We build special trucks for dairies. Cheese stores want a driverless forklift that carries steel racks of cheese between ripening rooms and stacks them, because night drivers are hard to find.

1. Volume: 20 trucks a year, at a build cost of about €80,000 each. There is no budget for casting patterns, dies or moulds.
2. Racks are 2,050 mm wide, 1,200 mm deep and 2,400 mm high, and are taken from the wide side. There is 120 mm clear under the base rails and 1,930 mm between the feet.
3. Payload is 2,500 kg, centred 600 mm from the fork face.
4. Stack racks three high, with at least 100 mm under the feet before setting down.
5. Reach full lift in 30 s. Travel at 1 m/s with a rack.
6. Correct a rack's sideways position by 80 mm either way, at any height, without driving.
7. Doorways are 4,300 mm high. The truck may be no wider than a rack, no longer than 3,800 mm with forks, and no heavier than 8,000 kg empty.
8. Work an 8-hour shift on one of the stores' batteries: 48 V, 630 Ah, 950 kg, in a tray of 1,030 × 530 × 630 mm. Batteries are changed sideways.
9. Rooms are at 10 to 15 °C and 85% humidity, with flat concrete floors. Guidance magnets are already set in the floors, and the stores have 5 GHz radio.
10. People walk in the same aisles, so ISO 3691-4 applies. The truck must stop without tipping, even with a rack at full height.
11. Loss of power may neither drop the rack nor free the truck. Staff must then be able to lower the rack and tow the truck away.
12. The drive must come out for repair with the lifting gear in place.
13. The maker is a steel fabrication and machine shop, with two fitters for each truck.

## Design

**What the rack does to the truck**

1. **Load cases.** Three cases size the truck: the rated rack near the floor, the same rack at full lift during a stop, and the empty truck steering at standstill. My mass budget is 6,400 kg. The pieces add up to nearer 7,040 kg, so I use the heavier figure for braking.

2. **Ballast, not legs.** Legs outside the feet would make the truck wider than the rack. Legs inside them would need load wheels less than 120 mm high. I therefore put the load in front of the wheels and balance it.
   - The load axle is at y = 1,780 mm and the rated load at 2,760 mm. It tips with 2,500 × 0.98 = 2,450 kg m.
   - Eight ballast plates of 690 × 530 × 70 mm weigh about 1,600 kg and act 1.29 m ahead of the axle. The battery adds 950 × 0.57 = 540 kg m.
   - The whole truck restores about 4,500 kg m (estimate, to be weighed), a ratio of 1.8.

3. **Three wheels, one of them driven and steered.** Three wheels always touch the floor, so none needs springs. Driving both load wheels would take two motors and two gearboxes in the space beside the mast. One bought 40:1 wheel gearbox costs less.
   - *Travel:* 25 N m at 2,300 rpm gives 1.2 m/s on a 400 mm wheel. The rated wheel torque is 920 N m, so the pull is 920 / 0.2 = 4,600 N.
   - *Steering:* the empty truck puts about 4,500 / 1.3 = 3,460 kg, or 34 kN, on this wheel. With friction of 0.5 and a mean scrub radius of 42 mm, turning it takes about 710 N m. The steering drive is rated at 900 N m.
   - *Deck:* motor, gearbox, slewing ring and control cabinet sit on one 40 mm deck. Eight M16 bolts hold it down against an average of 34 / 8 = 4.3 kN each. It lifts out upward between the stays.

**Reaching the third rack through a 4,300 mm door**

4. **Two-stage mast.** With a single stage, the carriage would need a mast about 5,900 mm high. Three stages would add a pair of rails, more rollers and more flex for a lower height that the door doesn't ask for. Two stages close to 3,863 mm over the bolt heads. With the forks at 300 mm to carry a rack, that becomes 3,863 + (300 - 25) / 2 = 4,000 mm.
   - The rails are 160 × 65 × 18 mm channel. At full lift the two guide rollers on each side are still 1,000 mm apart inside the outer rails.
   - The load and carriage bend the two inner rails with about 29 kN m together, and at full side shift one rail takes about 19 kN m of it. Over 184,000 mm³ that is 103 N/mm².

5. **Stays, not tilt.** A tilting mast needs pivots and cylinders. Two 40 × 4 mm tubes hold the mast head to the chassis instead, each pulling up to about 30 kN with the load off centre. The fork blades are set 1° up to offset bending under load.

6. **Two rams and two chains.** The rams lift the inner mast 2,500 mm, and the chains double that at the carriage.
   - *Pressure:* (2 × 3,210 + 480) kg × 9.81 = 68 kN, on two 60 mm rams, is 120 bar. Relief is at 150 bar.
   - *Flow:* 5,655 mm² × 100 mm/s = 34 l/min, which raises the forks at 200 mm/s.
   - *Chains:* each carries 15.7 kN centred, or 23.6 kN if all the side-shift offset falls on the chains. They break at 169 kN.
   - *Crosshead:* each ram stands 170 mm outside its sheave. At the central window, 115 mm of 60 mm plate remains, so with a centred load 34 kN × 170 mm gives 84 N/mm².

**Getting under the rails and placing the feet**

7. **Thin, low forks.** The lowered heels are 25 mm off the floor. With 60 mm blades and the 1° rake, the tips pass 13 mm under the rails.

8. **Sliding fork frame.** The frame slides 95 mm either way on a 70 mm hardened bar in bronze bushes. Below, it leans on two greased acetal pads. At full shift the forks still clear the rack's feet by 5 mm. Both fork lips are milled from the 50 mm frame in one set-up.

**Stopping beside people**

9. **Two kinds of stop.** All three brakes together give 5.0 + 5.7 = 10.7 kN. On about 9.5 t that is 0.11 g. At full lift the laden centre of mass is an estimated 215 mm inside the load axle and 2,680 mm up, so the drive wheel lifts at 215 / 2,680 = 0.080 g. With the forks over 500 mm the truck therefore runs straight at 0.3 m/s. It ramps down at 0.3 m/s², in 150 mm, and the brakes drop at standstill. If the main supply fails, a backup supply holds the load wheels' brakes open until the truck stands. The drive wheel's brake alone gives at most 5.0 kN / 9.5 t, or 0.054 g. These are steady figures: how far a dropping brake makes the raised rack sway must still be worked out.

10. **Sensing.** One scanner looks forward, one backward and one out from each flank. The rack reaches 292 mm beyond the side strips, so with strips alone it could crush someone before they trip.
   - *View:* the flank scanners stand 112 mm out from the side covers, within the fork frame's width. An 8 mm plate welded into each side frame carries one. The truck turns or carries a rack only with the forks at 300 mm or more. The rack's feet are then 300 + 60 - 120 = 240 mm up, and the scanners, whose windows end at 130 mm, see beneath it.
   - *Straight:* from 1 m/s, 0.3 s of delay and braking at 1.1 m/s² take 0.30 + 0.45 = 0.75 m. The fields watch all 2.18 m of flank ahead of the rack.
   - *Turns:* the rack's far end swings sideways at up to 0.1 / 1.3 × 1.60 = 0.123 m/s, or 62 mm in the 0.5 s of a stop. With 95 mm of side shift that makes 157 mm, and the fields reach 200 mm past the rack's sides. The scanners' measuring error must fit in the 43 mm left, or the fields must widen.
   - *Strips:* contact strips guard the sides as well: they trip after 7 mm and give 26 mm more, so speed in turns is held down to 0.1 m/s at full lock. The front corners then swing at 0.1 / 1.3 × 1.8 = 0.14 m/s, so 0.3 s of delay would take 42 mm. Before release, the strips' delay must be shown to be short enough, or the speed cut. Each flank scanner stands 112 - 33 = 79 mm beyond them, so there only the fields protect people.

11. **Dead truck.** Seated valves hold the rack and spring-applied brakes hold the wheels. There is a hand lowering knob, a keyed brake release on a backup supply, and a screw-in towing eye.

**Battery, cables and hoses**

12. The battery rolls in from the left on five rollers, against rubber buffers, and a bolted gate shuts behind it. It holds 48 × 630 = 30 kWh; 3 kW for 8 h takes 24 kWh. That is 79%, and lead-acid cells are normally drained to 80% at most, so the duty cycle behind the 3 kW has yet to be worked out.

13. Motor leads hang in a loop over the steering axis. Two hoses and a cable reach the carriage over a pulley that bends the hoses at 90 mm; they allow 75 mm. Grommets line the cable ways.

**How each family is made at 20 a year**

The cost aim and the ban on tooling rule out a cast chassis and moulded covers.

- Chassis, mast and carriage plates: S355, laser- or flame-cut and welded. Axle, guide-bar and sheave bores are line bored after welding, so that weld distortion doesn't misalign them.
- Drive deck: flame-cut. The ring seat and both pinion pilots are milled in one set-up, which fixes the gear backlash.
- Mast rails, ties and battery rails: sawn from stock sections.
- Hubs, axles, sheaves and plugs: turned.
- Covers: 2 mm DC01, laser-cut, folded or rolled, then powder coated.
- Bought: motors, gearboxes, slewing ring, cylinders, valve bank, chains, forks, scanners and inverters.

**Order of assembly**

1. Weld and bore the chassis. Bolt in the ballast and fit the load wheels.
2. Build the drive on its deck at the bench, where both gear meshes can be gauged.
3. Fit the magnet sensor, roller bed and battery stops.
4. Build the mast aside, with carriage, rams and chains.
5. Fit the wall units and hydraulics, then the cover frame.
6. Lower in the drive, then fit the inverters and the roof rail.
7. Lay the body's hoses and cables, then roll in the battery. Hang the doors and fit the roofs.
8. Hang the mast on two dowels, bolt it with eight M20 and pin the stays.
9. Lay the mast's hoses and cables, then fit forks, covers and flank scanners. Fill, bleed and test every stop.

For drive service, the front roof, its rail and the inverter plate come off; mast and stays remain.

**Check against the brief**

| Need | Verdict |
|---|---|
| 1. Cost, 20 a year | Not costed; plate weldments, the single drive and the two-stage mast serve it; pieces and hours to be priced against €80,000 |
| 2. Rack openings | Met in size: 13 mm under the rails, 5 mm beside the feet at full shift; these thin margins are to be tested on the stores' floors |
| 3. 2,500 kg at 600 mm | Met by calculation, ratio 1.8; to be tested |
| 4. Three high | Met: 5,085 - 120 - 2 × 2,400 = 165 mm at the fork heels, about 157 mm under the far feet |
| 5. Lift and travel | Met by calculation: 25 s and 1.2 m/s |
| 6. Side correction | Met: 95 mm |
| 7. Door, width, length | Met: 3,863 (4,000 with a rack carried at 300 mm), 1,760 and 3,434 mm |
| 7. Mass | Met: about 7,040 kg, though over my budget |
| 8. Battery and shift | Tray fits, 530 mm between rails 536 mm apart; 8 h not shown: duty cycle to be worked out, then tested |
| 9. Damp rooms, magnets, radio | Provided for; to be tested |
| 10. ISO 3691-4, no tipping | Provided for by scanners on all four sides; strip delay and rack sway to be worked out, then stopping clear of people and without tipping to be tested |
| 11. Power loss, recovery | Provided for; to be tested |
| 12. Drive removal | Met: the 680 mm deck lifts out between towers 700 mm apart |
| 13. Shop and two fitters | Shop met; fitting hours not costed |

Trade-offs I accept:

- The fork heel's radius holds the rack 21 mm off the face. Its centre lies at 621 mm, and the ratio stays at 1.8.
- At full lift the rack's far feet hang an estimated 8 mm low.

The steering still has no holding brake. Either the wheel is shown to keep its angle when the 48 V fails on the move, or its motor needs a brake.

I won't release the truck for aisles where people walk until the safety scanners on both flanks are proven to stop it before body or rack touches anyone.

design.py (build123d, millimetres) builds the pieces and their assembly, and ends with product, the parts list, where each made piece names the folder of its shop programs. Its other words: bodies: what moves as one, the first standing still; joins: how the copies of a body hold; joints: a tree, each at 0 in the pose drawn; stops: copies that meet at the end of a range; couples: gears, screws, belts and cables; rolls: how it runs on the floor; cables: drawn only; order: each copy with the way it comes from, and how far; show: about six seconds of the product at work; along: threaded on before the wire is fixed; slings: cloth or cord fast to two bodies; yearly: how many are made in a year; spec: the ratings, loads, sizes and flows of such a product; drives: what moves each axis; tools: tool points with their payload; tolerances: datums, sizes and fits that matter, by piece. Part 1 of 7:

FILE: design.py
"""Driverless counterbalanced forklift for cheese racks.

x runs across the truck, y from the panel end to the forks, z up."""

import math

from build123d import *


SIDES = (-1, 1)
X, Y, Z = Vector(1, 0, 0), Vector(0, 1, 0), Vector(0, 0, 1)
CUT = Mode.SUBTRACT

# ---------------------------------------------------------------- threads and screw heads
PITCH = {3: 0.5, 4: 0.7, 5: 0.8, 6: 1, 8: 1.25, 10: 1.5, 12: 1.75, 16: 2, 20: 2.5, 24: 3, 13.2: 1.337, 21: 1.814, 22: 1.5, 33.2: 2.309}
CLEAR = {3: 3.4, 4: 4.5, 5: 5.5, 6: 6.6, 8: 9, 10: 11, 12: 13.5, 16: 17.5, 20: 22, 24: 26}
HEXAGON = {3: 5.5, 5: 8, 6: 10, 8: 13, 10: 16, 12: 18, 16: 24, 20: 30, 24: 36}
CAP_HEAD = {3: (5.5, 2.5), 4: (7, 3), 5: (8.5, 4), 6: (10, 5), 8: (13, 6), 10: (16, 8), 12: (18, 10)}  # ISO 4762: head, key
BOLT_HEAD = {12: 7.5, 16: 10, 20: 12.5}  # ISO 4017
NUT_HEIGHT = {6: 5.2, 24: 21.5}  # ISO 4032
CIRCLIP = {25: (23.9, 1.2, 4.4, 3, 2, 4.2), 40: (37.5, 1.75, 6, 4.4, 2.5, 5.6), 50: (47, 2, 6.9, 5.1, 2.5, 6.3)}  # DIN 471: groove, thickness, lug, width, hole, gap
SUNK_HEAD = 2.24  # ISO 10642, times the thread
G14, G12, G1 = 13.2, 21, 33.2  # ISO 228 pipe threads

# ---------------------------------------------------------------- body
HALF, LENGTH, HEIGHT = 700, 1850, 1650
SKIN, SEAM, BEND = 2, 3, 2
HEM = 62  # lower edge of the side covers; a contact strip runs under it
WAIST = 470  # the front is upright below, and curves back above
FRONT_R = 6400
SHOULDER = (1740, 1420)  # the rear top corners are cut off from this y to this z
DOOR_Y = 888
FRONT_SWEEP = ((665, WAIST + 2), (400, 1000), (230, HEIGHT))  # seam of front panel and corner covers: x, z
SIDE_SWEEP = ((50, WAIST + 2), (440, 1010), (680, HEIGHT))  # seam of corner covers and side covers: y, z
SKIRT_R, SKIRT_FOOT, SKIRT_STEP = 10, 40, (170, 310)
SLOT_HALF, SLOT_Z = 668, (76, 130)  # the scanner looks through it
SCANNER_X, SCANNER_Z, SCANNER_BACK = 280, 75, 60
SCANNER_HOLES = [(s * 68, z) for s in SIDES for z in (80, 120)]
FLANK_AT, FLANK_PLUG = (540, 170), 18  # y and z where each flank scanner's plug passes side cover and flank plate
FLANK_HOLES = [(FLANK_AT[0] + x, SCANNER_Z + z) for x, z in SCANNER_HOLES]
FLANK_PLATE = (450, 630, 130, 225)  # from and to in y and z; it stands on the lower edge of the side frame's opening
GRILLE_Z, GRILLE = 292, (200, 110)
GRILLE_HOLES = [(s * 90, t * 45) for s in SIDES for t in SIDES]
STRIP_HOLES = [(x, 50) for x in (-600, -200, 200, 600)]
STRIP_NOSE, STRIP_LEAD = 24, (150, 66)  # how far the front strip stands out; its lead passes under the scanner's plane
STRIP_TRIP, STRIP_OVERTRAVEL = 7, 26  # a side strip trips, and then gives so much further before the cover touches
STRIP_OUT = STRIP_TRIP + STRIP_OVERTRAVEL
SIDE_STRIP_Y, SIDE_STRIP_LEAD, SIDE_STRIP_HOLES = (-STRIP_NOSE, LENGTH - 6), 80, [(y, 48) for y in range(35, LENGTH, 350)]
PANEL_Z, PANEL, SCREEN, SCREEN_UP = 1408, (320, 315), (235, 175), 27
PANEL_HOLES = [(s * 145, t * 135) for s in SIDES for t in SIDES]
PANEL_STOP, PANEL_KEY = (100, -112), (-100, -112)
PANEL_PENDANT = (-46, -112)  # a hand pendant plugs in here
LAMP_AT, LAMP = (-605, 1375), (110, 240)
LAMP_HOLES = [(0, t * 105) for t in SIDES]
CORNER_STOP, REAR_STOP = (610, 1340), (650, 40)  # the rear buttons stand high on the shoulders, by the flanks and clear of the carriage: x, and down the slope
STOP_HOLE = 22.3
VENT_AT, VENT, VENT_CUT = (235, 1143), (260, 225), (200, 170)
VENT_HOLES = [(VENT_AT[0] + s * 118, VENT_AT[1] + t * 100) for s in SIDES for t in SIDES]
LOCK_AT, LOCK_D = (1020, 985), 22
DOOR_PLUG_AT, DOOR_PLUG_D = (1695, 235), 30
HINGE_Z, HINGE_L, HINGE_D, HINGE_PIN, HINGE_LIFT, HINGE_RING = (250, 1250), 80, 14, 8, 29, 1
DOOR_SWING, CHECK, CHECK_EYES, CHECK_LUG = 100, (25, 2), ((645, 892), (683, 1250)), 32  # a strap holds the open door: x and y of its fixed and its carried eye
DOOR_TUBE, DOOR_FRAME_Y, DOOR_FRAME_Z, DOOR_PLAY = (30, 2), (920, 1530), (110, 1570), 10  # a welded frame behind each door, in the side frame's opening
DOOR_ARM_Z, DOOR_ARM_END = (425, HINGE_Z[1] + HINGE_L / 4), 1800  # two arms run on to the hinges, the lower over the wheel arch
LOCK_KEEPER, LOCK_KEEPER_LENGTH, LOCK_KEEPER_OUT, LOCK_KEEPER_HOLES = (75, 50, 6), 70, 52, (-20, 20)  # the lock's tongue turns behind it
AERIAL_AT = (520, 620)

# ---------------------------------------------------------------- cover frame
FRAME_T = 8
INSIDE = HALF - SKIN - FRAME_T
SHIM_T = 2  # shim packs take up the gap between cover frame and chassis
CHASSIS = INSIDE - SHIM_T
TUBE, TUBE_WALL = 40, 6
RAIL_HOLES = (-560, -180, 180, 560)
FRONT_RAIL_Z, ROOF_RAIL_Y, REAR_RAIL_Z = (505, 1215, 1622), (540, 900, 1570), 1570
CLEAT, CLEAT_HOLES = (60, TUBE, 12), (18, 43)  # the first roof rail lies over the drive, and is screwed to two cleats
ROOF_SEAM, ROOF_TONGUE = ROOF_RAIL_Y[1], (370, 16)  # front and rear roof meet on the second rail, and share its screws
STUB_Z, STUB_DOWN, STUB_LENGTH, STUB_HOLES = (470, 1350), 100, 215, (40, 175)  # two behind each rear cover's back, and one behind its slope
BAY_X = 455  # half width of the mast's bay
CHEEK_SCREWS = [(200, 1605), (620, 1605), (110, 760)]
COVER_SCREWS = [(845, 100), (845, 900), (845, 1605), (730, 1605), (220, 90), (150, 440)]
SKIRT_SCREWS = [(60, 100), (140, 260)]
WALL_SCREWS = [(s * RAIL_HOLES[2], z) for z in (975, REAR_RAIL_Z) for s in SIDES]

# ---------------------------------------------------------------- chassis, all but the stays' lugs
CLEARANCE, BASE_T = 35, 25
FLOOR = CLEARANCE + BASE_T
NOSE_Y, NOSE_T, NOSE_TOP = 120, 20, 460  # y of the three cross walls is that of their rear faces
MID_Y, MID_T, MID_TOP, MID_CORNER = 875, 15, 1590, 190
REAR_Y, REAR_T, REAR_TOP = 1590, 25, 1000
BAY_END = MID_Y - MID_T
TOWER_X, TOWER_T = 350, 20
LEAD_IN = (10, 30)  # the cross walls' top corners guide the cover frame
DECK_Z, DECK_T, DECK_HALF, DECK_Y = 584, 40, 340, (160, 856)  # it passes behind the top front rail
DECK_TAIL = (315, 680)  # from this y the deck is narrow enough to pass between the stays' pins
DECK_TOP = DECK_Z + DECK_T
DECK_LEDGE, DECK_BOLT_X, DECK_BOLT_Y = (60, 38), 315, (355, 455, 555, 655)  # a socket reaches them behind the cabinet
LEDGE_Y = sum(DECK_BOLT_Y) / len(DECK_BOLT_Y)
DECK_LIFTING, DECK_TOOLING = [(s * 260, y) for s in SIDES for y in (390, 790)], [(s * 140, y) for s in SIDES for y in (230, 780)]  # threads for eye bolts; holes to hold it on the mill
SHELF_Z, SHELF_T, SHELF_HALF = 900, 12, 660
SHELF_TOP = SHELF_Z + SHELF_T
NOSE_EDGE, MID_EDGE, REAR_EDGE = (150, 400), (150, 800), (150, 550, 950)  # screws of the cover frame
FRAME_SCREWS = [(y - t / 2, z) for y, t, zs in ((NOSE_Y, NOSE_T, NOSE_EDGE), (MID_Y, MID_T, MID_EDGE), (REAR_Y, REAR_T, REAR_EDGE)) for z in zs]
BALLAST, BALLAST_T, BALLAST_N = (145, 835, 590), 70, 4
BALLAST_BOLTS = [(250, 330), (730, 330)]
STEER_Y, WELL_D = 480, 610
AXLE_Y, CHEEK_T, CHEEK_END, ARCH_Z, ARCH_T = 1780, 25, 1845, 375, 20
TOOLING_D, CHEEK_TOOLING = 6.6, [(y, z) for y in (1700, 1820) for z in (100, 260)]  # screwed down through these while it is bored
JACK_PAD, JACK_Y = (60, 100, 6), (NOSE_Y + 30, REAR_Y - 50)  # under the ends of two cross walls; they keep a toe jack off the contact strips
TOW_Z, TOW_EYE, TOW_STOWED = sum(SLOT_Z) / 2, (40, 200), (-600, 1500)  # the eye screws into the nose through the scanner's slot, and rides on the pump shelf
LOAD_WHEEL_D, HUB_D, HUB_W, HUB_X, HUB_GAP = 350, 280, 160, 492, 7
AXLE_Z = LOAD_WHEEL_D / 2
HUB_SEAT, HUB_BORE, SEAL_D, AXLE_NECK = 45, 112, 80, 50
HUB_RECESS = (252, 50)  # takes the wheel's brake
HUB_CUP_Z = (HUB_RECESS[1] + HUB_SEAT, HUB_W - HUB_SEAT)  # the backs of the cups
WHEEL_BRAKE_R, WHEEL_BRAKE_ANGLES, DISC_BOLTS, DISC_FLANGE = 105, (105, 155, 205, 255), (148, 4), 8
RING_GRIP = 0.04  # interference of a turning outer ring, P7
# taper roller bearings: bore, outside, over all, cone, cup; then rollers, their diameter, the cup's and the rollers' angle, the apex and its distance
TAPER_30214 = (70, 125, 26.25, 24, 21, 20, 12.9, 15.996, 14.144, -179.922, 199.5)
TAPER_30212 = (60, 110, 23.75, 22, 19, 19, 11.8, 14.931, 13.126, -170.172, 187.151)
# cable and hose ways, each lined by a grommet: where they lie, then their clear width, height and corner radius
BATTERY_PORT, PUMP_PORT, SHELF_PORT, MAST_PORT, BED_PORT, ROOF_PORT = (-450, 845), (-210, 1020), (0, 1528), (0, 175), (110, 95), (-522, 1680)
TOWER_PORTS = [(760, 960), (740, 1380)]
BATTERY_WAY, PUMP_WAY, SHELF_WAY, MAST_WAY, BED_WAY, ROOF_WAY, TOWER_WAY = (70, 70, 35), (240, 90, 40), (300, 44, 20), (400, 110, 40), (34, 34, 17), (104, 26, 12), (110, 110, 55)
LINER = 3

# ---------------------------------------------------------------- battery, DIN 43531 size
BATTERY, BATTERY_Y = (1030, 530, 630), 1210
BED, BED_LENGTH, BED_GAP = (50, 110, 8), 1040, 536
ROLLER_D, ROLLER_Z, ROLLER_X = 60, 118, (-440, -220, 0, 220, 440)
BED_SCREW_X, BED_SCREW_OUT = (-330, 330), 30
KEEPER, KEEPER_LENGTH, KEEPER_HOLES, KEEPER_OUT = (80, 150, 10), 300, (-100, 100), 48  # the battery rolls in from the left, against its buffers
BUFFER, BUFFER_STUD, BUFFER_UP = (50, 50), (10, 28), 120  # two rubber buffers are screwed into the keeper, so far over its foot
BATTERY_END = BATTERY[0] / 2 + 1
KEEPER_X = BATTERY_END + BUFFER[1]
GUIDE_LENGTH, GUIDE_FLARE, GUIDE_HOLES = 140, 12, (-40, 40)  # two flared guides lead the battery in from the left
GATE, GATE_Z, GATE_PIVOT_Y, GATE_LATCH_Y, GATE_PIN, GATE_PLAY = (45, 18), 500, 1507, 922, 16, 2.25  # a gate swings shut behind the battery, on a shoulder screw, and lies on two lugs
GATE_X, GATE_LUG, GATE_LUG_END, GATE_SWING = -BATTERY_END - GATE[0] / 2, (60, 15), (16, 24), 93  # open, it lies against the side frame
LATCH_PIN, LATCH_OUT, LATCH_BODY = 14, 40, 85  # the gate's spring bolt drops through the front lug
KEEPER_SWITCH, KEEPER_SWITCH_AT = (40, 26, 35), (GATE_X, GATE_Z - 36)  # the switch under that lug sees the bolt itself
MAGNET_BAR, MAGNET_FREE, MAGNET_HOLES = (500, 50), (640, 200), [(s * 200, 0) for s in SIDES]  # no iron lies within the second size
CARRIER, CARRIER_HOLES = (700, 70, 6), [(s * 335, t * 20) for s in SIDES for t in SIDES]
MEASURE_X, MEASURE_D, MEASURE_ARM, MEASURE_PIVOT, MEASURE_SWING = 185, 100, 110, 105, 10  # on the load axle's line, where no turn drags them sideways
MEASURE_HOLES = [(s * 29, MEASURE_ARM) for s in SIDES]

# ---------------------------------------------------------------- drive and steering
DRIVE_WHEEL_D, DRIVE_WHEEL_W = 400, 160
DRIVE_Z = DRIVE_WHEEL_D / 2
WHEEL_BOLTS, WHEEL_FACE = (130, 6), -5
LAY_X, BEVEL_RATIO, HELICAL_RATIO = 130, 8, 5
SWIVEL_Z, SWIVEL_T, SWIVEL_D, SWIVEL_BORE, LUG = 510, 25, 430, 140, (40, 290)
SWIVEL_TOP = SWIVEL_Z + SWIVEL_T
MOTOR_BOLTS, OUTER_BOLTS, INNER_BOLTS = (248, 8), (400, 12), (310, 12)  # circle, count
SWIVEL_TOOLING = (190, 4)
RING_BORE, RING_RACE, RING_H = 280, 352, 55
REGISTER, REGISTER_PLAY = 3, 0.1  # the ring is centred on the swivel plate and in the deck, on milled seats
RING_Z = SWIVEL_TOP - REGISTER
SWIVEL_SPIGOT = RING_RACE + 2 - REGISTER_PLAY
GEARBOX_PILOT, ENCODER_PILOT = 90, 36  # the encoder's cup has the gearbox's pilot, so that both lift out with their pinions
MODULE, RING_TEETH, PINION_TEETH, BACKLASH = 4, 120, 20, 0.2
MESH = MODULE * (RING_TEETH + PINION_TEETH) / 2
PINION_W, PINION_BORE, KEY_W, KEY_TOP, KEY_R = 44, 32, 10, 19.3, 0.5  # DIN 6885 key 10 x 8
STEER_RATIO, GEARBOX_BOLTS, GEARBOX_H, STEER_MOTOR_BOLTS = 50, (165, 4), 150, (145, 4)
ENCODER_ANGLE, FEELER_W, FEELER_HUB = 45, 12, (30, 11)
ENCODER_BODY, ENCODER_NOSE, ENCODER_SHAFT, ENCODER_BOLTS = (58, 60), 10, (10, 20), (48, 3)  # the usual 58 mm clamping flange: pilot 36 x 10, shaft 10 x 20, three M4
ENCODER_Z, CUP_FLOOR, CUP_FLANGE, CUP_BOLTS = DECK_Z + 2, 6, (120, 8), (106, 3)  # a cup sinks its face through the deck
FEELER_Z = ENCODER_Z - ENCODER_NOSE - 1 - FEELER_HUB[1]  # the pinion's hub is up, and its teeth begin here
ENCODER_AT = (MESH * math.cos(math.radians(ENCODER_ANGLE)), STEER_Y + MESH * math.sin(math.radians(ENCODER_ANGLE)))
STEER_RANGE, POST_D, POST_R = 90, 30, 268  # the stops' welds lie between the ring's teeth and the deck's ledges
POST_ANGLE = 2 + math.degrees(math.asin((LUG[0] + POST_D) / 2 / POST_R))
MOTOR_D, MOTOR_H, BRAKE_H, BRAKE_BOLTS, SPEED_BOLTS = 220, 340, 70, (145, 3), (76, 2)

# ---------------------------------------------------------------- mast
STROKE, RAISED = 2500, 500  # of the inner frame; the carriage goes twice as far
CHANNEL = (160, 65, 18)
RAIL_Y = 1840
RAIL_BACK, RAIL_FRONT = RAIL_Y - CHANNEL[0] / 2, RAIL_Y + CHANNEL[0] / 2
OUTER_X, NEST = 410, 75  # the backs of the rails
INNER_X, CARRIAGE_X = OUTER_X - NEST, OUTER_X - 2 * NEST
FOOT_Z, FOOT_T = 40, 40
FOOT_TOP = FOOT_Z + FOOT_T
OUTER_TOP, INNER_TOP, CROSSHEAD_T = 3780, 4290, 60
INNER_FOOT = FOOT_TOP + RAISED
BACK_T, BACK_TOP = 30, 940
YOKE_HALF, YOKE_Y, YOKE_END, YOKE_T, DEEP_YOKE_T = 440, REAR_Y + BACK_T, 1900, 60, 100
LOW_YOKE_Z, WAIST_YOKE_Z, ANCHOR_YOKE_Z, STAY_YOKE_Z, TOP_YOKE_Z = 860, 1745, 2590, 3470, 3700
MAST_BOLT_X = 240  # a socket reaches them between the inner rails
MAST_BOLTS = [(s * MAST_BOLT_X, z) for s in SIDES for z in (280, 400, 765, 820)]
MAST_DOWELS = [(s * MAST_BOLT_X, 540) for s in SIDES]
RAM_X, RAM_Y, RAM_D, RAM_ROD, RAM_TOP, RAM_SPIGOT, RAM_PORT_Z = 360, 1705, 80, 60, 3720, 40, 150
RAM_GLAND, CRADLE_R = 160, 43
STRAP_HOLES, STRAP_T = [(s * 30, -65) for s in SIDES], 12
TIE, TIE_HALF, TIE_Z = (80, 25), 305, (2000, 3100)
CHAIN_PITCH, CHAIN_W, CHAIN_PLATES, CHAIN_LINKS, CHAIN_EYE = 25.4, 46.2, 41, 24, 62  # ISO 4347 LH1646: over the pins, and over the plates
BLOCK, BLOCK_X, BLOCK_HOLES, BLOCK_LIFT = (40, 110), 247, (22, 58), 45  # the measuring wheels and cables pass under the lowest tie
OVERTRAVEL = (25, 55)  # from the carriage to its lower and upper stops at the ends of the stroke; the chains stretch and wear
ROLLER_OD, STUB_D, STUB_COLLAR, STUB_SPIGOT, STUB_BEVEL, STUB_RING, STUB_END = 123, 50, (62, 16), (20, 8), 5, 28, 50
PLUG_D, PLUG_SHIM, SIDE_PLAY = 20, 1, 0.45  # the shims set the play
MAST_ROLLER_Z = (INNER_FOOT + 100, INNER_FOOT + 1100)
CHAIN_X, CHAIN_D, SHEAVE_Y, SHEAVE_Z = 190, 24, 1782, 4190  # the crosshead lies close over the chains, and keeps them on
SHEAVE, SHEAVE_TREAD, SHEAVE_PIN, BALL_6308 = (160, 64), (140, 50), 40, (40, 90, 23)
CHAIN_R = (SHEAVE_TREAD[0] + CHAIN_D) / 2
HANGER_T, HANGER_GAP = 15, 72
STAY_X, STAY_LOW, STAY_HIGH = TOWER_X + TOWER_T / 2, (720, 1715), (1570, STAY_YOKE_Z + DEEP_YOKE_T / 2)
STAY_D, STAY_WALL, STAY_PIN, STAY_END, STAY_PLUG = 40, 4, 25, 130, (50, 10)
STAY_SPAN = math.dist(STAY_LOW, STAY_HIGH)
STAY_LENGTH = round(STAY_SPAN - 2 * STAY_END - 2 * STAY_PLUG[1])
PULLEY_X, PULLEY_AT, PULLEY, PULLEY_ROOT, PULLEY_PIN, LANE = -474, (1850, 4220), (196, 69), 166, 25, 21
PULLEY_HANGER_T = 25
HOSE_D, HOSE_R = 14, PULLEY_ROOT / 2 + 7
LANES = [PULLEY_X - PULLEY[1] / 2 + k * LANE for k in (-1, 0, 1)]
LANE_D, CLAMP_W, CLAMP_GRIP = (10, HOSE_D, HOSE_D), 16, 0.4  # a cable and two hoses, clamped at both ends of their run
CLAMP_SCREW_X, CLAMP_X = ([LANES[0] - by, LANES[2] + by] for by in (16, 24))
LID_PORT_Y = ROOF_PORT[1]
BEACON_Y, BEACON_HOLES = 1690, (-45, 45)
WIRE_AT, WIRE_HOLES = (30, 1850), [(0, s * 52) for s in SIDES]
WIRE_STUD, WIRE_END = 10, 25  # the draw wire's end is screwed into the anchor plate from below: its stud, and how far it hangs down
REAR_SCANNER_Y, REAR_SCANNER_Z = 1925, 85

# ---------------------------------------------------------------- carriage, side shift and forks
CARRIAGE_T, CARRIAGE_Z, CARRIAGE_BACK, CARRIAGE_FRONT = 25, (1260, 1895), 1775, 1945
CARRIAGE_TOOLING = [(1920, 1600), (1920, 1760), (1800, 1700), (1800, 1470)]
CARRIAGE_IN = CARRIAGE_X - CARRIAGE_T
CARRIAGE_TIE = (80, 40)
CARRIAGE_ROLLER_Z = (1330, 1578, 1826)
BAR_AT, BAR_D, BAR_HALF, BAR_NOSE, BAR_LEAD = (1990, 1680), 70, 510, 55, 1
SHIFT, EYE_T, EYE_R, BUSH_D = 95, 40, 60, 80
BUSH_GRIP, BUSH_PLAY, DIMPLE = 0.09, 0.2, (10, 5)
BUSH_FLARE = (0.15, 15)  # the bore opens toward both ends, by so much over this length, and follows the bar as the load bends it
NOSE_GAP = 10  # from the carriage's noses to the fork frame, so that they pass the eyes' welds
EYE_X = CARRIAGE_X + SHIFT
BEAM_Y, BEAM, BEAM_HALF = 1995, (120, 40), 540
PAD, PAD_X, PAD_HOLES, PAD_WEAR = (120, 90, 15), 250, (-35, 35), 3
PAD_SLOT, GREASE_D, GREASE_AT = (16, 60), 4, 20  # a slot in each pad is fed through the thrust beam
HOOK_X, HOOK_Z, HOOK, HOOK_HOLES = 400, 1395, (60, 25), (-16, 16)
ANCHOR_Z, ANCHOR_T = 1400, 25
SHIFT_Z, SHIFT_X, SHIFT_CLOSED, SHIFT_STROKE, SHIFT_PIN, SHIFT_LUG, SHIFT_GAP = 1520, -195, 390, 200, 25, (64, 60, 15), 31
SHIFT_ROD_X = SHIFT_X + SHIFT_CLOSED + SHIFT_STROKE / 2
ARM_Y, ARM_Z, ARM_T = PULLEY_AT[0] + HOSE_R + 2, 1860, 12
FORK_FRAME_Y, FORK_FRAME_T, FORK_FRAME_HALF = 2100, 50, 880
FORK_FRAME_BACK = FORK_FRAME_Y - FORK_FRAME_T
FORK, FORK_X, FORK_DROP, FORK_CLASS = (150, 60, 1250), 790, 203, 508  # ISO 2328 class 3B
FORK_RAKE = 1  # the mast doesn't tilt, so the blades rise by what the rated load bends them down near the floor
FORK_SLOPE = math.tan(math.radians(FORK_RAKE))
LIP, LIP_ANGLE, LIP_ROOT = (21.5, 16), 20, 4  # milled from the solid frame
FORK_LOW = 25  # the lowered heels' height; the raked tips then pass 13 under a rack's rails
FORK_Z = FORK_LOW + 2 * RAISED
LIP_LOW, LIP_HIGH = FORK_Z + FORK_DROP, FORK_Z + FORK_DROP + FORK_CLASS
FORK_FACE, FORK_TOP = FORK_FRAME_Y + FORK[1], FORK_Z + FORK[1]
WINDOW_Z = (1410, 1600)
FRAME_TOOLING = [(x, z) for x in (-820, -280, 280, 820) for z in (1300, 1690)]
CAMERA_X, CAMERA_Z, CAMERA, CAMERA_HOLES = 600, FORK_Z + 28, (112, 40, 32), (-45, 45)  # they look between the forks, under the rack
BRACKET_T, BRACKET_Z, BRACKET_HOLES = 10, LIP_LOW + 50, (-30, 30)
BOX_HOLES = [(-620, 1700), (-560, 1700)]
RACK, RACK_FEET, RACK_BASE, RACK_POST, SHELVES, SHELF_PITCH = (2050, 1200, 2400), 120, 80, 60, 13, 164
SENSOR_UP, SENSOR_HOLES = FORK_TOP + RACK_BASE / 2 - CAMERA_Z, (-32, 32)  # over each camera a sensor looks at the rack's base rail
PAYLOAD, LOAD_CENTRE = 2500, 600
LOAD_Y, LOAD_Z = FORK_FACE + LOAD_CENTRE, FORK_TOP + LOAD_CENTRE * FORK_SLOPE

# ---------------------------------------------------------------- hydraulic unit
TANK, TANK_WALL, TANK_X, TANK_Y, TANK_END_T, TANK_LIFT = (300, 480), 5, 470, 970, 4, 20
TANK_FEET = [(TANK_X + s * 110, y) for s in SIDES for y in (TANK_Y - 34, TANK_Y + TANK[1] + 34)]
TANK_Z = SHELF_TOP + TANK_LIFT + TANK[0] / 2
BOSS_D, BOSS_H = 50, 25
SUCTION, FILTER_Y, BREATHER_Y, DRAIN_AT = (1150, TANK_Z - 95), 1395, 1030, (TANK_X + 100, 1330)  # the drain looks through the shelf, beside the battery
DOWN_PIPE = (28, TANK[0] + BOSS_H - TANK_WALL - 45)  # the return ends 45 over the floor, 105 under the lowest level
BAFFLE_Y, BAFFLE, BAFFLE_GAP = 1230, (200, 4), 80  # the oil passes from return to suction through its far lower corner
GAUGE_Y, GAUGE_Z, GAUGE_PITCH, GAUGE_BOSS = 1330, TANK_Z + 55, 127, (30, 16)  # the level is 250 over the floor with the mast down, and 149 with it up
HATCH_Y, HATCH_D, HATCH_RING, HATCH_BOLTS, HATCH_SEAL, HATCH_SQUEEZE, HATCH_T = 1210, 120, (180, 15), (150, 8), 2, 0.3, 6  # the cleaning opening
TANK_TOP = TANK_Z + TANK[0] / 2
PUMP_AT, PUMP_AXIS, MOUNT = (-330, 1150), 135, (40, 30)
PUMP_FEET = [(s * 130, t * 140) for s in SIDES for t in SIDES]
PUMP_BOLTS, PUMP_HALF = [(s * 106.4 / 2, 0) for s in SIDES], 55  # SAE J744 A, two bolts
DN12, DN6 = (20, 130), (HOSE_D, 75)  # hoses to EN 857 2SC: outside, and least bend radius
HOSE_ENDS = {G12: (27, 36, 28, 80), G14: (19, 26, 20, 60)}  # spanner size, height of an elbow's corner, ferrule, and how far the rigid end reaches from port or corner
BURST_BODY = 65  # from the ram's port to the corner of the valve's 45 degree hose end
VALVE_BLOCK = (260, 90, 110)
RELIEF = 150  # bar
VALVE_AT = (0, SHELF_PORT[1] - HOSE_ENDS[G12][1] - VALVE_BLOCK[1] / 2)  # the lift hoses' elbows stand over the shelf's port
VALVE_SCREWS = [(s * 115, t * 30) for s in SIDES for t in SIDES]
VALVE_X, VALVE_PORTS, PORT_DEPTH, COIL_H = (-78, -26, 26, 78), (G12, G14, G14, G12), 16, 72  # coils: raise, lower, shift right, shift left; ports: the rams outside, the side shift between them
RETURN_Z, WORK_Z, PRESSURE_Z, KNOB_Z, TRANSDUCER = 20, 46, 72, 30, (52, 60)
VALVE_STEMS = [(22, (x, 0, VALVE_BLOCK[2]), -Z) for x in VALVE_X] + [(G14, (-VALVE_BLOCK[0] / 2, 0, KNOB_Z), X), (G14, (TRANSDUCER[0], -VALVE_BLOCK[1] / 2, WORK_Z), Y)]  # threads of the cartridges, knob and transducer
VALVE_ENDS = [(-1, PRESSURE_Z), (1, RETURN_Z)]  # the G1/2 ports in its left and right end

# ---------------------------------------------------------------- electrics
HEAT_PLATE, HEAT_Z = (660, 440, 12), 1340
HEAT_SCREWS = [(x, t * 200) for x in (-310, 0, 310) for t in SIDES]
INVERTER, INVERTER_X = (180, 300, 75), (-210, 0, 210)
INVERTER_HOLES = [(s * 75, t * 138) for s in SIDES for t in SIDES]
# wall units: width, height, depth, and the middle of each as x, z
CONTACTOR, CONTACTOR_AT = (70, 100, 80), (-560, 995)
FUSE, FUSE_AT = (40, 110, 40), (-560, 800)
CONTROL_FUSE, CONTROL_FUSE_AT = (30, 70, 30), (-640, 900)
CONVERTER, CONVERTER_AT = (150, 200, 65), (-530, 1240)
BACKUP, BACKUP_AT = (135, 200, 110), (-560, 1330)  # these two hang behind the bulkhead, inside the left door
RELEASE, RELEASE_AT = (80, 80, 60), (-590, 1110)
PLUG, PLUG_AT, PLUG_MATED, PLUG_HOLES, PLUG_POLES = (120, 190, 65), (-600, 1030), 320, [(s * 25, 50) for s in SIDES], 25  # each half of a DIN 43589 connector of 640 A; it hangs under the shelf, and pulls out rearward
SOUNDER, SOUNDER_AT = (100, 100, 60), (0, GRILLE_Z)
CABINET, CABINET_Y = (600, 520, 156), 325
CABINET_Z = DECK_TOP + MOUNT[1] + CABINET[1] / 2
CABINET_FEET = [(s * 220, CABINET_Y - y) for s in SIDES for y in (120, 40)]
PILLARS, PILLAR_H = [(s * 270, t * 210) for s in SIDES for t in SIDES], 150
WELD_STUD = (20, 7.5, 1)  # ISO 13918 PT M6: length, flange and its height
CHASSIS_PLATE, GASKET_T, LID_RIM = (570, 450, 8), 6, 18  # the lid squeezes the foam to 4
ENTRY, ENTRY_Z = (540, 48, 24), 42
COMPUTER_SOCKETS, SAFETY_SOCKETS, SOCKET_PITCH, SOCKET_Z, SOCKET_H = (9,), (12, 11, 5), 12, (20, 44, 32), 8  # rows on their tops
COMPUTER, COMPUTER_AT = (150, 130, 60), (-180, 110)
SAFETY, SAFETY_AT = (150, 100, 80), (13, 110)
SWITCH, SWITCH_AT = (110, 90, 70), (-130, -70)
GYRO, GYRO_AT = (60, 60, 30), (60, -70)
HEATER, HEATER_AT = (100, 40, 40), (0, -185)
BOARD, BOARD_AT, BOARD_T, STANDOFF = (160, 100), (192, 110), 1.6, 12
BOARD_OUTLETS, BOARD_INLETS = [12.5 * k for k in range(-5, 6) if k], (-60, -38, 55)  # plugs on its upper edge; the safety relay's loop, supply and bus on its lower edge
BOARD_HOLES = [(x, t * 45) for x in (-75, 0, 75) for t in SIDES]

# ---------------------------------------------------------------- screw patterns that follow from the sizes
BED_SCREWS = [(x, BATTERY_Y + s * (BED_GAP / 2 + BED_SCREW_OUT)) for s in SIDES for x in BED_SCREW_X]
KEEPER_SCREWS = [(KEEPER_X + KEEPER_OUT, BATTERY_Y + y) for y in KEEPER_HOLES]
CARRIER_SCREWS = [(x, BATTERY_Y + y) for x, y in CARRIER_HOLES]
DECK_BOLTS = [(s * DECK_BOLT_X, y) for s in SIDES for y in DECK_BOLT_Y]
WHEEL_BRAKE_HOLES = [(WHEEL_BRAKE_R * math.cos(a), WHEEL_BRAKE_R * math.sin(a)) for a in map(math.radians, WHEEL_BRAKE_ANGLES)]
BRACKET_SCREWS = [(s * CAMERA_X + x, BRACKET_Z) for s in SIDES for x in BRACKET_HOLES]
MEASURE_SCREWS = [(s * MEASURE_X + x, AXLE_Y + y) for s in SIDES for x, y in MEASURE_HOLES]
STRAP_SCREWS = [(s * RAM_X + x, RAM_Y + y) for s in SIDES for x, y in STRAP_HOLES]
INVERTER_SCREWS = [(at + x, y) for at in INVERTER_X for x, y in INVERTER_HOLES]
EAR = 10  # from a wall unit's side to its screw
WALL_UNITS = ((CONTACTOR, CONTACTOR_AT), (FUSE, FUSE_AT), (CONTROL_FUSE, CONTROL_FUSE_AT), (CONVERTER, CONVERTER_AT))
CABINET_UNITS = ((COMPUTER, COMPUTER_AT), (SAFETY, SAFETY_AT), (SWITCH, SWITCH_AT), (GYRO, GYRO_AT), (HEATER, HEATER_AT))
BAY_UNITS = ((BACKUP, BACKUP_AT), (RELEASE, RELEASE_AT))
WALL_UNIT_SCREWS, CABINET_UNIT_SCREWS, BAY_UNIT_SCREWS = ([(x + s * (size[0] / 2 + EAR), y) for size, (x, y) in units for s in SIDES] for units in (WALL_UNITS, CABINET_UNITS, BAY_UNITS))
CORNER_SCREWS = [(s * RAIL_HOLES[-1], z) for s in SIDES for z in FRONT_RAIL_Z[1:]]
PANEL_SCREWS = [(x, z) for z in FRONT_RAIL_Z for x in RAIL_HOLES if (x, z) not in CORNER_SCREWS]
ROOF_SCREWS = [(x, y) for y in ROOF_RAIL_Y for x in RAIL_HOLES]
CLEAT_SCREWS = [(s * (INSIDE - x), ROOF_RAIL_Y[0]) for s in SIDES for x in CLEAT_HOLES]
REAR_SCREWS = [(s * (INSIDE - x), z) for s in SIDES for z in STUB_Z for x in STUB_HOLES]
SHOULDER_SCREWS = [(s * (INSIDE - x), STUB_DOWN) for s in SIDES for x in STUB_HOLES]
LOCK_KEEPER_X = INSIDE + LOCK_KEEPER[2]
LOCK_KEEPER_SCREWS = [(s * (LOCK_KEEPER_X - LOCK_KEEPER_OUT), LOCK_AT[0] + y) for s in SIDES for y in LOCK_KEEPER_HOLES]
DOOR_ARM_SLOTS = [(z - DOOR_TUBE[0] / 2 - 5, z + DOOR_TUBE[0] / 2 + 5) for z in DOOR_ARM_Z]


# ================================================================ features that many pieces share
class Via(tuple):
    """A point on an arc between its two neighbours in an outline."""


def contour(points):
    """A face inside corners (x, y), rounded corners (x, y, radius) and arcs Via((x, y))."""
    nodes = []
    for before, here, after in zip([points[-1], *points], points, [*points[1:], points[0]]):
        p = Vector(*here[:2])
        if len(here) == 3 and here[2]:
            a, b = (Vector(*before[:2]) - p).normalized(), (Vector(*after[:2]) - p).normalized()
            half = math.acos(a.dot(b)) / 2
            reach, rise = here[2] / math.tan(half), here[2] / math.sin(half) - here[2]
            nodes += [(p + a * reach, False), (p + (a + b).normalized() * rise, True), (p + b * reach, False)]
        else:
            nodes.append((p, isinstance(here, Via)))
    edges = []
    for (a, on_arc), (b, via), (c, _) in zip(nodes, nodes[1:] + nodes[:1], nodes[2:] + nodes[:2]):
        if not on_arc and (a - b).length > 1e-6:
            edges.append(Edge.make_three_point_arc(a, b, c) if via else Edge.make_line(a, b))
    face = Face(Wire(edges))
    return face if face.normal_at().Z > 0 else -face


def symmetric(points):
    """The right half of an outline, and its mirror image after it."""
    return points + [type(p)((-p[0], *p[1:])) for p in reversed(points)]


def folded(path, thickness, radius):
    """The section of a folded sheet. The path is one of its faces; the metal lies to the left of it."""
    ways = [(Vector(*b) - Vector(*a)).normalized() for a, b in zip(path, path[1:])]
    near, far = [], []
    for p, a, b in zip(path, [ways[0], *ways], [*ways, ways[-1]]):
        q = Vector(*p) + Z.cross(a + b) * (thickness / (1 + a.dot(b)))
        turn = a.cross(b).Z
        radii = (0, 0) if abs(turn) < 1e-9 else (radius + thickness, radius) if turn > 0 else (radius, radius + thickness)
        near.append((*p, radii[0]))
        far.append((q.X, q.Y, radii[1]))
    return contour(near + far[::-1])


def rect(x0, x1, y0, y1, radius=0, mode=Mode.ADD):
    add(contour([(x0, y0, radius), (x1, y0, radius), (x1, y1, radius), (x0, y1, radius)]), mode=mode)


def window(centre, size, radius):
    rect(centre[0] - size[0] / 2, centre[0] + size[0] / 2, centre[1] - size[1] / 2, centre[1] + size[1] / 2, radius, CUT)


def cable_ways(centres, way):
    """Openings for a grommet of that clear size."""
    width, height, radius = way
    for centre in centres:
        window(centre, (width + 2 * LINER, height + 2 * LINER), radius + LINER)


def circles(points, d, mode=CUT):
    with Locations(*points):
        Circle(d / 2, mode=mode)


def facing(point, way=Z, across=None):
    """A place whose z axis points that way."""
    across = across or (Y if abs(Vector(way).X) > 0.9 else X)
    return Location(Plane(origin=point, x_dir=across, z_dir=way))


def block(x0, x1, y0, y1, z0, z1, radius=0, mode=Mode.ADD):
    extrude(Pos(0, 0, z0) * contour([(x0, y0, radius), (x1, y0, radius), (x1, y1, radius), (x0, y1, radius)]), z1 - z0, dir=Z, mode=mode)


def rods(points, way, d, length, mode=Mode.ADD):
    with Locations(*[facing(p, way) for p in points]):
        Cylinder(d / 2, length, align=(Align.CENTER, Align.CENTER, Align.MIN), mode=mode)


def holes(points, way, d, depth):
    rods(points, way, d, depth, CUT)


def tapped(points, way, d, depth):
    """Blind threads, with the tap drill three pitches deeper."""
    holes(points, way, d, depth)
    holes(points, way, round((d - PITCH[d]) * 20) / 20, depth + 3 * PITCH[d])


def countersinks(points, z, d, below=0):
    with Locations(*[(x, y, z) for x, y in points]):
        Cone(0, d * SUNK_HEAD / 2 + below, d * SUNK_HEAD / 2 + below, align=(Align.CENTER, Align.CENTER, Align.MAX), mode=CUT)


def hexagon(across, z0, z1, mode=Mode.ADD, place=Location()):
    corners = on_circle((across / math.cos(math.radians(30)), 6))
    extrude(place * Pos(0, 0, z0) * contour(corners), z1 - z0, dir=Plane(place).z_dir, mode=mode)


def lathe(profile, place=Location(), mode=Mode.ADD):
    """Revolves corners (diameter, z) about z."""
    section = place * Location(Plane.XZ) * contour([(p[0] / 2, *p[1:]) for p in profile])
    revolve(section, Axis(place.position, Plane(place).z_dir), mode=mode)


def on_circle(pattern, start=0, centre=(0, 0)):
    d, count = pattern
    return [(centre[0] + d / 2 * math.cos(a := math.radians(start + 360 * k / count)), centre[1] + d / 2 * math.sin(a)) for k in range(count)]


def row(count, pitch):
    return [(k - (count - 1) / 2) * pitch for k in range(count)]


def moved(points, by):
    return [(x + by[0], y + by[1]) for x, y in points]


def level(points, z):
    return [(x, y, z) for x, y in points]


def ears(size, at=(0, 0)):
    """The two screw holes of a wall unit."""
    return [(at[0] + s * (size[0] / 2 + EAR), at[1]) for s in SIDES]


def gear(teeth, flank_points):
    """Involute teeth of 20 degrees, the first on +x."""
    pitch = MODULE * teeth / 2
    base, root, tip = pitch * math.cos(math.radians(20)), pitch - 1.25 * MODULE, pitch + MODULE
    involute = lambda r: math.tan(a := math.acos(min(base / r, 1))) - a
    half = lambda r: (math.pi * MODULE / 2 - BACKLASH) / (2 * pitch) + involute(pitch) - involute(r)
    start = max(base, root)
    radii = [start + (tip - start) * k / (flank_points - 1) for k in range(flank_points)]
    points = []
    for tooth in range(teeth):
        polar = lambda r, a: (r * math.cos(a + 2 * math.pi * tooth / teeth), r * math.sin(a + 2 * math.pi * tooth / teeth))
        for s in SIDES:
            flank = [(Via if k % 2 else tuple)(polar(r, s * half(r))) for k, r in enumerate(radii)]
            flank = [(*polar(root, s * (half(base) + 0.006)), 0.45 * MODULE)] * (root < base) + flank
            points += flank[::-s]
    return contour(points)


def front_y(z, depth=0):
    """How far back the curved front lies at that height, so deep under its skin."""
    return FRONT_R - math.sqrt((FRONT_R - depth) ** 2 - (z - WAIST) ** 2)


def on_curve(x, up, depth=0):
    """A place on the front's curve, from a place on it with z outward and y upward."""
    return Pos(x, 0, -FRONT_R) * Rot(-math.degrees(up / FRONT_R), 0, 0) * Pos(0, 0, FRONT_R - depth)


def on_front(x, z, depth=0):
    return facing((0, 0, WAIST), -Y) * on_curve(x, FRONT_R * math.asin((z - WAIST) / FRONT_R), depth)


def on_shoulder(x, down, depth=0):
    """A place on the rear covers' slope, so far down from its top; z points outward."""
    top = Vector(0, SHOULDER[0] + 1, HEIGHT - 1)
    return facing(top, X.cross(Vector(0, LENGTH, SHOULDER[1]) - top)) * Pos(x, down, -depth)


def rolled_front(outline):
    """The part of the curved front that lies inside an outline of x and z."""
    with BuildPart() as sheet:
        with BuildSketch(Plane.YZ):
            outer, inner = ([(p.Y, p.Z) for z in (WAIST, 1100, HEIGHT) for p in [on_front(0, z, depth).position]] for depth in (0, SKIN))
            add(contour([outer[0], Via(outer[1]), outer[2], inner[2], Via(inner[1]), inner[0]]))
        extrude(amount=HALF + 10, both=True)
        extrude(Location(Plane.XZ) * Pos(0, 0, 10) * contour(outline), 300, dir=Y, mode=Mode.INTERSECT)
    return sheet.part


def pierce(places, d):
    with Locations(*places):
        Cylinder(d / 2, 4 * SKIN, mode=CUT)


def swept(sweep, by=0):
    """The three points of a curved seam, set off sideways."""
    return [(Via if k == 1 else tuple)((u + by, z)) for k, (u, z) in enumerate(sweep)]


# ================================================================ chassis
def make_base_plate():
    """Two toes run on under the outer cheeks, and carry the side strips past the load wheels."""
    lead, (near, far), toe = CHASSIS - 48, (SIDE_STRIP_LEAD + s * 20 for s in SIDES), HUB_X + HUB_W + HUB_GAP  # the side strips' leads come up in two notches
    with BuildPart() as plate:
        with BuildSketch():
            add(contour(symmetric([(CHASSIS, SKIN), (CHASSIS, near), (lead, near, 10), (lead, far, 10), (CHASSIS, far), (CHASSIS, CHEEK_END), (toe, CHEEK_END), (toe, REAR_Y)])))
            circles([(0, STEER_Y)], WELL_D)
            window((0, BATTERY_Y), MAGNET_FREE, 30)
            circles(BED_SCREWS + KEEPER_SCREWS + GUIDE_SCREWS, 12)
            circles(CARRIER_SCREWS, 6)
        extrude(amount=BASE_T)
        tapped([(x, SKIN, z - CLEARANCE) for x, z in STRIP_HOLES], Y, 6, 16)
        for s in SIDES:
            tapped([(s * CHASSIS, y, z - CLEARANCE) for y, z in SIDE_STRIP_HOLES], -s * X, 6, 16)
    return plate.part


def make_jack_pad():
    with BuildPart() as pad:
        with BuildSketch():
            RectangleRounded(*JACK_PAD[:2], 8)
        extrude(amount=JACK_PAD[2])
    return pad.part


def cross_wall(top):
    add(contour(symmetric([(CHASSIS, FLOOR), (CHASSIS, top - LEAD_IN[1]), (CHASSIS - LEAD_IN[0], top)])))


def edge_threads(heights, thickness):
    for s in SIDES:
        tapped([(s * CHASSIS, z, thickness / 2) for z in heights], -s * X, 8, 20)


def make_nose_plate():
    with BuildPart() as plate:
        with BuildSketch():
            cross_wall(NOSE_TOP)
            circles(moved(SCANNER_HOLES, (SCANNER_X, SCANNER_Z)) + ears(SOUNDER, SOUNDER_AT), 6)
            circles([(0, TOW_Z)], 24)
        extrude(amount=NOSE_T)
        edge_threads(NOSE_EDGE, NOSE_T)
    return plate.part


def make_middle_bulkhead():
    with BuildPart() as plate:
        with BuildSketch():
            add(contour(symmetric([(CHASSIS, FLOOR), (CHASSIS, MID_TOP - MID_CORNER, 30), (CHASSIS - MID_CORNER, MID_TOP, 30)])))
            window((0, 350), (440, 420), 60)  # the drive wheel and its bolts are reached through it
            window((530, 1170), (180, 360), 60)
            cable_ways([BATTERY_PORT], BATTERY_WAY)
            cable_ways([PUMP_PORT], PUMP_WAY)
            circles(moved(HEAT_SCREWS, (0, HEAT_Z)), 8)
            circles(WALL_UNIT_SCREWS + BAY_UNIT_SCREWS + ears(KEEPER_SWITCH, KEEPER_SWITCH_AT), 6)
        extrude(amount=MID_T)
        edge_threads(MID_EDGE, MID_T)
    return plate.part


def make_rear_bulkhead():
    with BuildPart() as plate:
        with BuildSketch():
            cross_wall(REAR_TOP)
            for s in SIDES:
                rect(s * SHELF_HALF, s * HALF, *DOOR_ARM_SLOTS[0], 5, CUT)  # the doors' lower arms pass
            cable_ways([MAST_PORT], MAST_WAY)
            circles(MAST_BOLTS, 20)
            circles(MAST_DOWELS, 16)
            circles(WALL_SCREWS[:2], 6)
        extrude(amount=REAR_T)
        edge_threads(REAR_EDGE, REAR_T)
    return plate.part


def make_tower():
    """Carries the drive deck and the ballast, and stands through the roof as the stay's lug."""
    y, z = STAY_LOW
    with BuildPart() as plate:
        with BuildSketch():
            add(contour([(NOSE_Y, FLOOR), (BAY_END, FLOOR), (BAY_END, MID_TOP + 20), (y + 80, HEIGHT + 20), (y + 35, z + 40, 40), (y - 40, z + 40, 40), (y - 60, HEIGHT + 25, 30),
                         (y - 130, HEIGHT + 5), (y - 130, DECK_TOP + 250, 200), (y - 340, DECK_TOP + 40, 100), (NOSE_Y, DECK_TOP + 40)]))
            cable_ways(TOWER_PORTS, TOWER_WAY)
            circles([STAY_LOW], STAY_PIN + 0.2)
            circles(BALLAST_BOLTS, 20)
        extrude(amount=TOWER_T)
    return plate.part


def make_deck_ledge():
    """Lies along x, welded to a tower at y = 0."""
    width, height = DECK_LEDGE
    with BuildPart() as ledge:
        block(DECK_Y[0] - LEDGE_Y, LEDGE_Y - DECK_Y[0], 0, width, 0, height)
        holes([(y - LEDGE_Y, TOWER_X - DECK_BOLT_X, 0) for y in DECK_BOLT_Y], Z, 16, height)
    return ledge.part


def make_drive_deck():
    """Carries the whole drive and the cabinet, and lifts out with them once the front roof, its rail and the heat plate are unscrewed.
    The ring's register and both pinions' pilots fix the backlash."""
    with BuildPart() as plate:
        with BuildSketch():
            add(contour(symmetric([(DECK_HALF, DECK_Y[0], 15), (DECK_HALF, DECK_TAIL[1], 10), (*DECK_TAIL, 10), (DECK_TAIL[0], DECK_Y[1], 15)])))
            circles([(0, STEER_Y)], RING_BORE + 2)
            circles([(0, STEER_Y + MESH), ENCODER_AT], GEARBOX_PILOT)  # the pinions pass
            circles(on_circle(INNER_BOLTS, 15, (0, STEER_Y)), CLEAR[12])
            circles(on_circle(GEARBOX_BOLTS, 45, (0, STEER_Y + MESH)), 10)
            circles(on_circle(CUP_BOLTS, 60, ENCODER_AT), 6)
            circles(CABINET_FEET, 8)
            circles(DECK_BOLTS, CLEAR[16])
            circles(DECK_LIFTING, 12)
            circles(DECK_TOOLING, TOOLING_D)
        extrude(amount=DECK_T)
        holes([(0, STEER_Y, 0)], Z, RING_RACE + REGISTER_PLAY, REGISTER)
    return plate.part


def make_pump_shelf():
    with BuildPart() as plate:
        with BuildSketch():
            rect(-SHELF_HALF, SHELF_HALF, MID_Y, REAR_Y - REAR_T)
            cable_ways([SHELF_PORT], SHELF_WAY)
            circles([DRAIN_AT], BOSS_D + 20)
            circles([TOW_STOWED], 24)
            circles(TANK_FEET + moved(PUMP_FEET, PUMP_AT) + moved(VALVE_SCREWS, VALVE_AT) + moved(PLUG_HOLES, PLUG_AT) + LOCK_KEEPER_SCREWS, 8)
        extrude(amount=SHELF_T)
    return plate.part


def wheel_cheek(bore):
    with BuildSketch() as outline:
        add(contour([(REAR_Y, FLOOR), (CHEEK_END, FLOOR, 50), (CHEEK_END, ARCH_Z), (REAR_Y, ARCH_Z)]))
        circles([(AXLE_Y, AXLE_Z)], bore)
        circles(CHEEK_TOOLING, TOOLING_D)
    extrude(outline.sketch, CHEEK_T, dir=Z)

def make_inner_cheek():
    with BuildPart() as plate:
        wheel_cheek(AXLE_NECK)
        holes(level(moved(WHEEL_BRAKE_HOLES, (AXLE_Y, AXLE_Z)), 0), Z, CLEAR[8], CHEEK_T)
        holes([(AXLE_Y - WHEEL_BRAKE_R, AXLE_Z, 0)], Z, 10, CHEEK_T)  # the brake's lead
    return plate.part


def make_outer_cheek():
    with BuildPart() as plate:
        wheel_cheek(SEAL_D)
        holes([(CHEEK_END, AXLE_Z, CHEEK_T / 2)], -X, 12, CHEEK_END - AXLE_Y)
    return plate.part


def make_wheel_arch():
    with BuildPart() as plate:
        with BuildSketch():
            rect(-HUB_GAP - CHEEK_T + 8, HUB_W + HUB_GAP + CHEEK_T - 8, REAR_Y, CHEEK_END)
        extrude(amount=ARCH_T)
    return plate.part


def make_steering_stop():
    with BuildPart() as post:
        Cylinder(POST_D / 2, DECK_Z - SWIVEL_Z, align=(Align.CENTER, Align.CENTER, Align.MIN))
    return post.part


def make_ballast_plate():
    front, back, top = BALLAST
    with BuildPart() as plate:
        with BuildSketch():
            rect(front, back, FLOOR, top, 30)
            circles(BALLAST_BOLTS, CLEAR[20])
        extrude(amount=BALLAST_T)
    return plate.part


def angle_bar(section, length):
    """An angle along x, its corner on the axis."""
    width, height, wall = section
    extrude(Location(Plane.YZ) * Pos(0, 0, -length / 2) * contour([(0, 0), (width, 0), (width, wall), (wall, wall), (wall, height), (0, height)]), length, dir=X)


def make_bed_rail():
    with BuildPart() as rail:
        angle_bar(BED, BED_LENGTH)
        holes([(x, 0, ROLLER_Z - FLOOR) for x in ROLLER_X], Y, CLEAR[10], BED[2])
        holes([(s * BED_PORT[0], 0, BED_PORT[1] - FLOOR) for s in SIDES], Y, BED_WAY[0] + 2 * LINER, BED[2])
        holes([(x, BED_SCREW_OUT, 0) for x in BED_SCREW_X], Z, CLEAR[12], BED[2])
    return rail.part


def make_battery_guide():
    with BuildPart() as guide:
        angle_bar(BED, GUIDE_LENGTH)
        holes([(x, BED_SCREW_OUT, 0) for x in GUIDE_HOLES], Z, CLEAR[12], BED[2])
    return guide.part


def make_magnet_carrier():
    with BuildPart() as carrier:
        with BuildSketch():
            RectangleRounded(*CARRIER[:2], 8)
            circles(CARRIER_HOLES + MAGNET_HOLES, CLEAR[6])
        extrude(amount=CARRIER[2])
    return carrier.part


def make_battery_keeper():
    with BuildPart() as keeper:
        angle_bar(KEEPER, KEEPER_LENGTH)
        holes([(x, KEEPER_OUT, 0) for x in KEEPER_HOLES], Z, CLEAR[12], KEEPER[2])
        holes([(x, 0, BUFFER_UP) for x in KEEPER_HOLES], Y, BUFFER_STUD[0], KEEPER[2])
    return keeper.part


def make_battery_gate():
    """Its pivot is the z axis, its bolt toward -y."""
    (width, t), span = GATE, GATE_PIVOT_Y - GATE_LATCH_Y
    with BuildPart() as gate:
        with BuildSketch():
            rect(-width / 2, width / 2, -span - 22, width / 2, 12)
            circles([(0, 0)], GATE_PIN + 0.2)
            circles([(0, -span)], 22)  # M22 x 1.5
        extrude(amount=t)
    return gate.part


def gate_lug(reach, end, bore):
    """Its hole is the origin; it is welded to a bulkhead with its end toward +y."""
    width, t = GATE_LUG
    with BuildPart() as lug:
        with BuildSketch():
            add(contour(symmetric([(width / 2, -end, 12), (width / 2, reach)])))
            circles([(0, 0)], bore)
        extrude(amount=t)
    return lug.part


def make_pivot_lug():
    return gate_lug(REAR_Y - REAR_T - GATE_PIVOT_Y, GATE_LUG_END[1], 12)


def make_latch_lug():
    return gate_lug(GATE_LATCH_Y - MID_Y, GATE_LUG_END[0], LATCH_PIN + 1)


# ================================================================ load wheels
def make_load_hub():
    cup, rim = TAPER_30214[1] - RING_GRIP, HUB_D - 0.04  # the rim is blasted and primed for the tread
    (recess, floor), (inner, outer) = HUB_RECESS, HUB_CUP_Z
    with BuildPart() as hub:
        lathe([(recess + 2, 0), (rim - 4, 0), (rim, 2), (rim, HUB_W - 2), (rim - 4, HUB_W), (cup + 2, HUB_W), (cup, HUB_W - 1), (cup, outer), (HUB_BORE, outer), (HUB_BORE, inner), (cup, inner),
               (cup, floor + 1), (cup + 2, floor), (recess - 6, floor), (recess, floor - 3), (recess, 1)])
        tapped(level(on_circle(DISC_BOLTS, 45), floor), Z, 8, 15)
    return hub.part
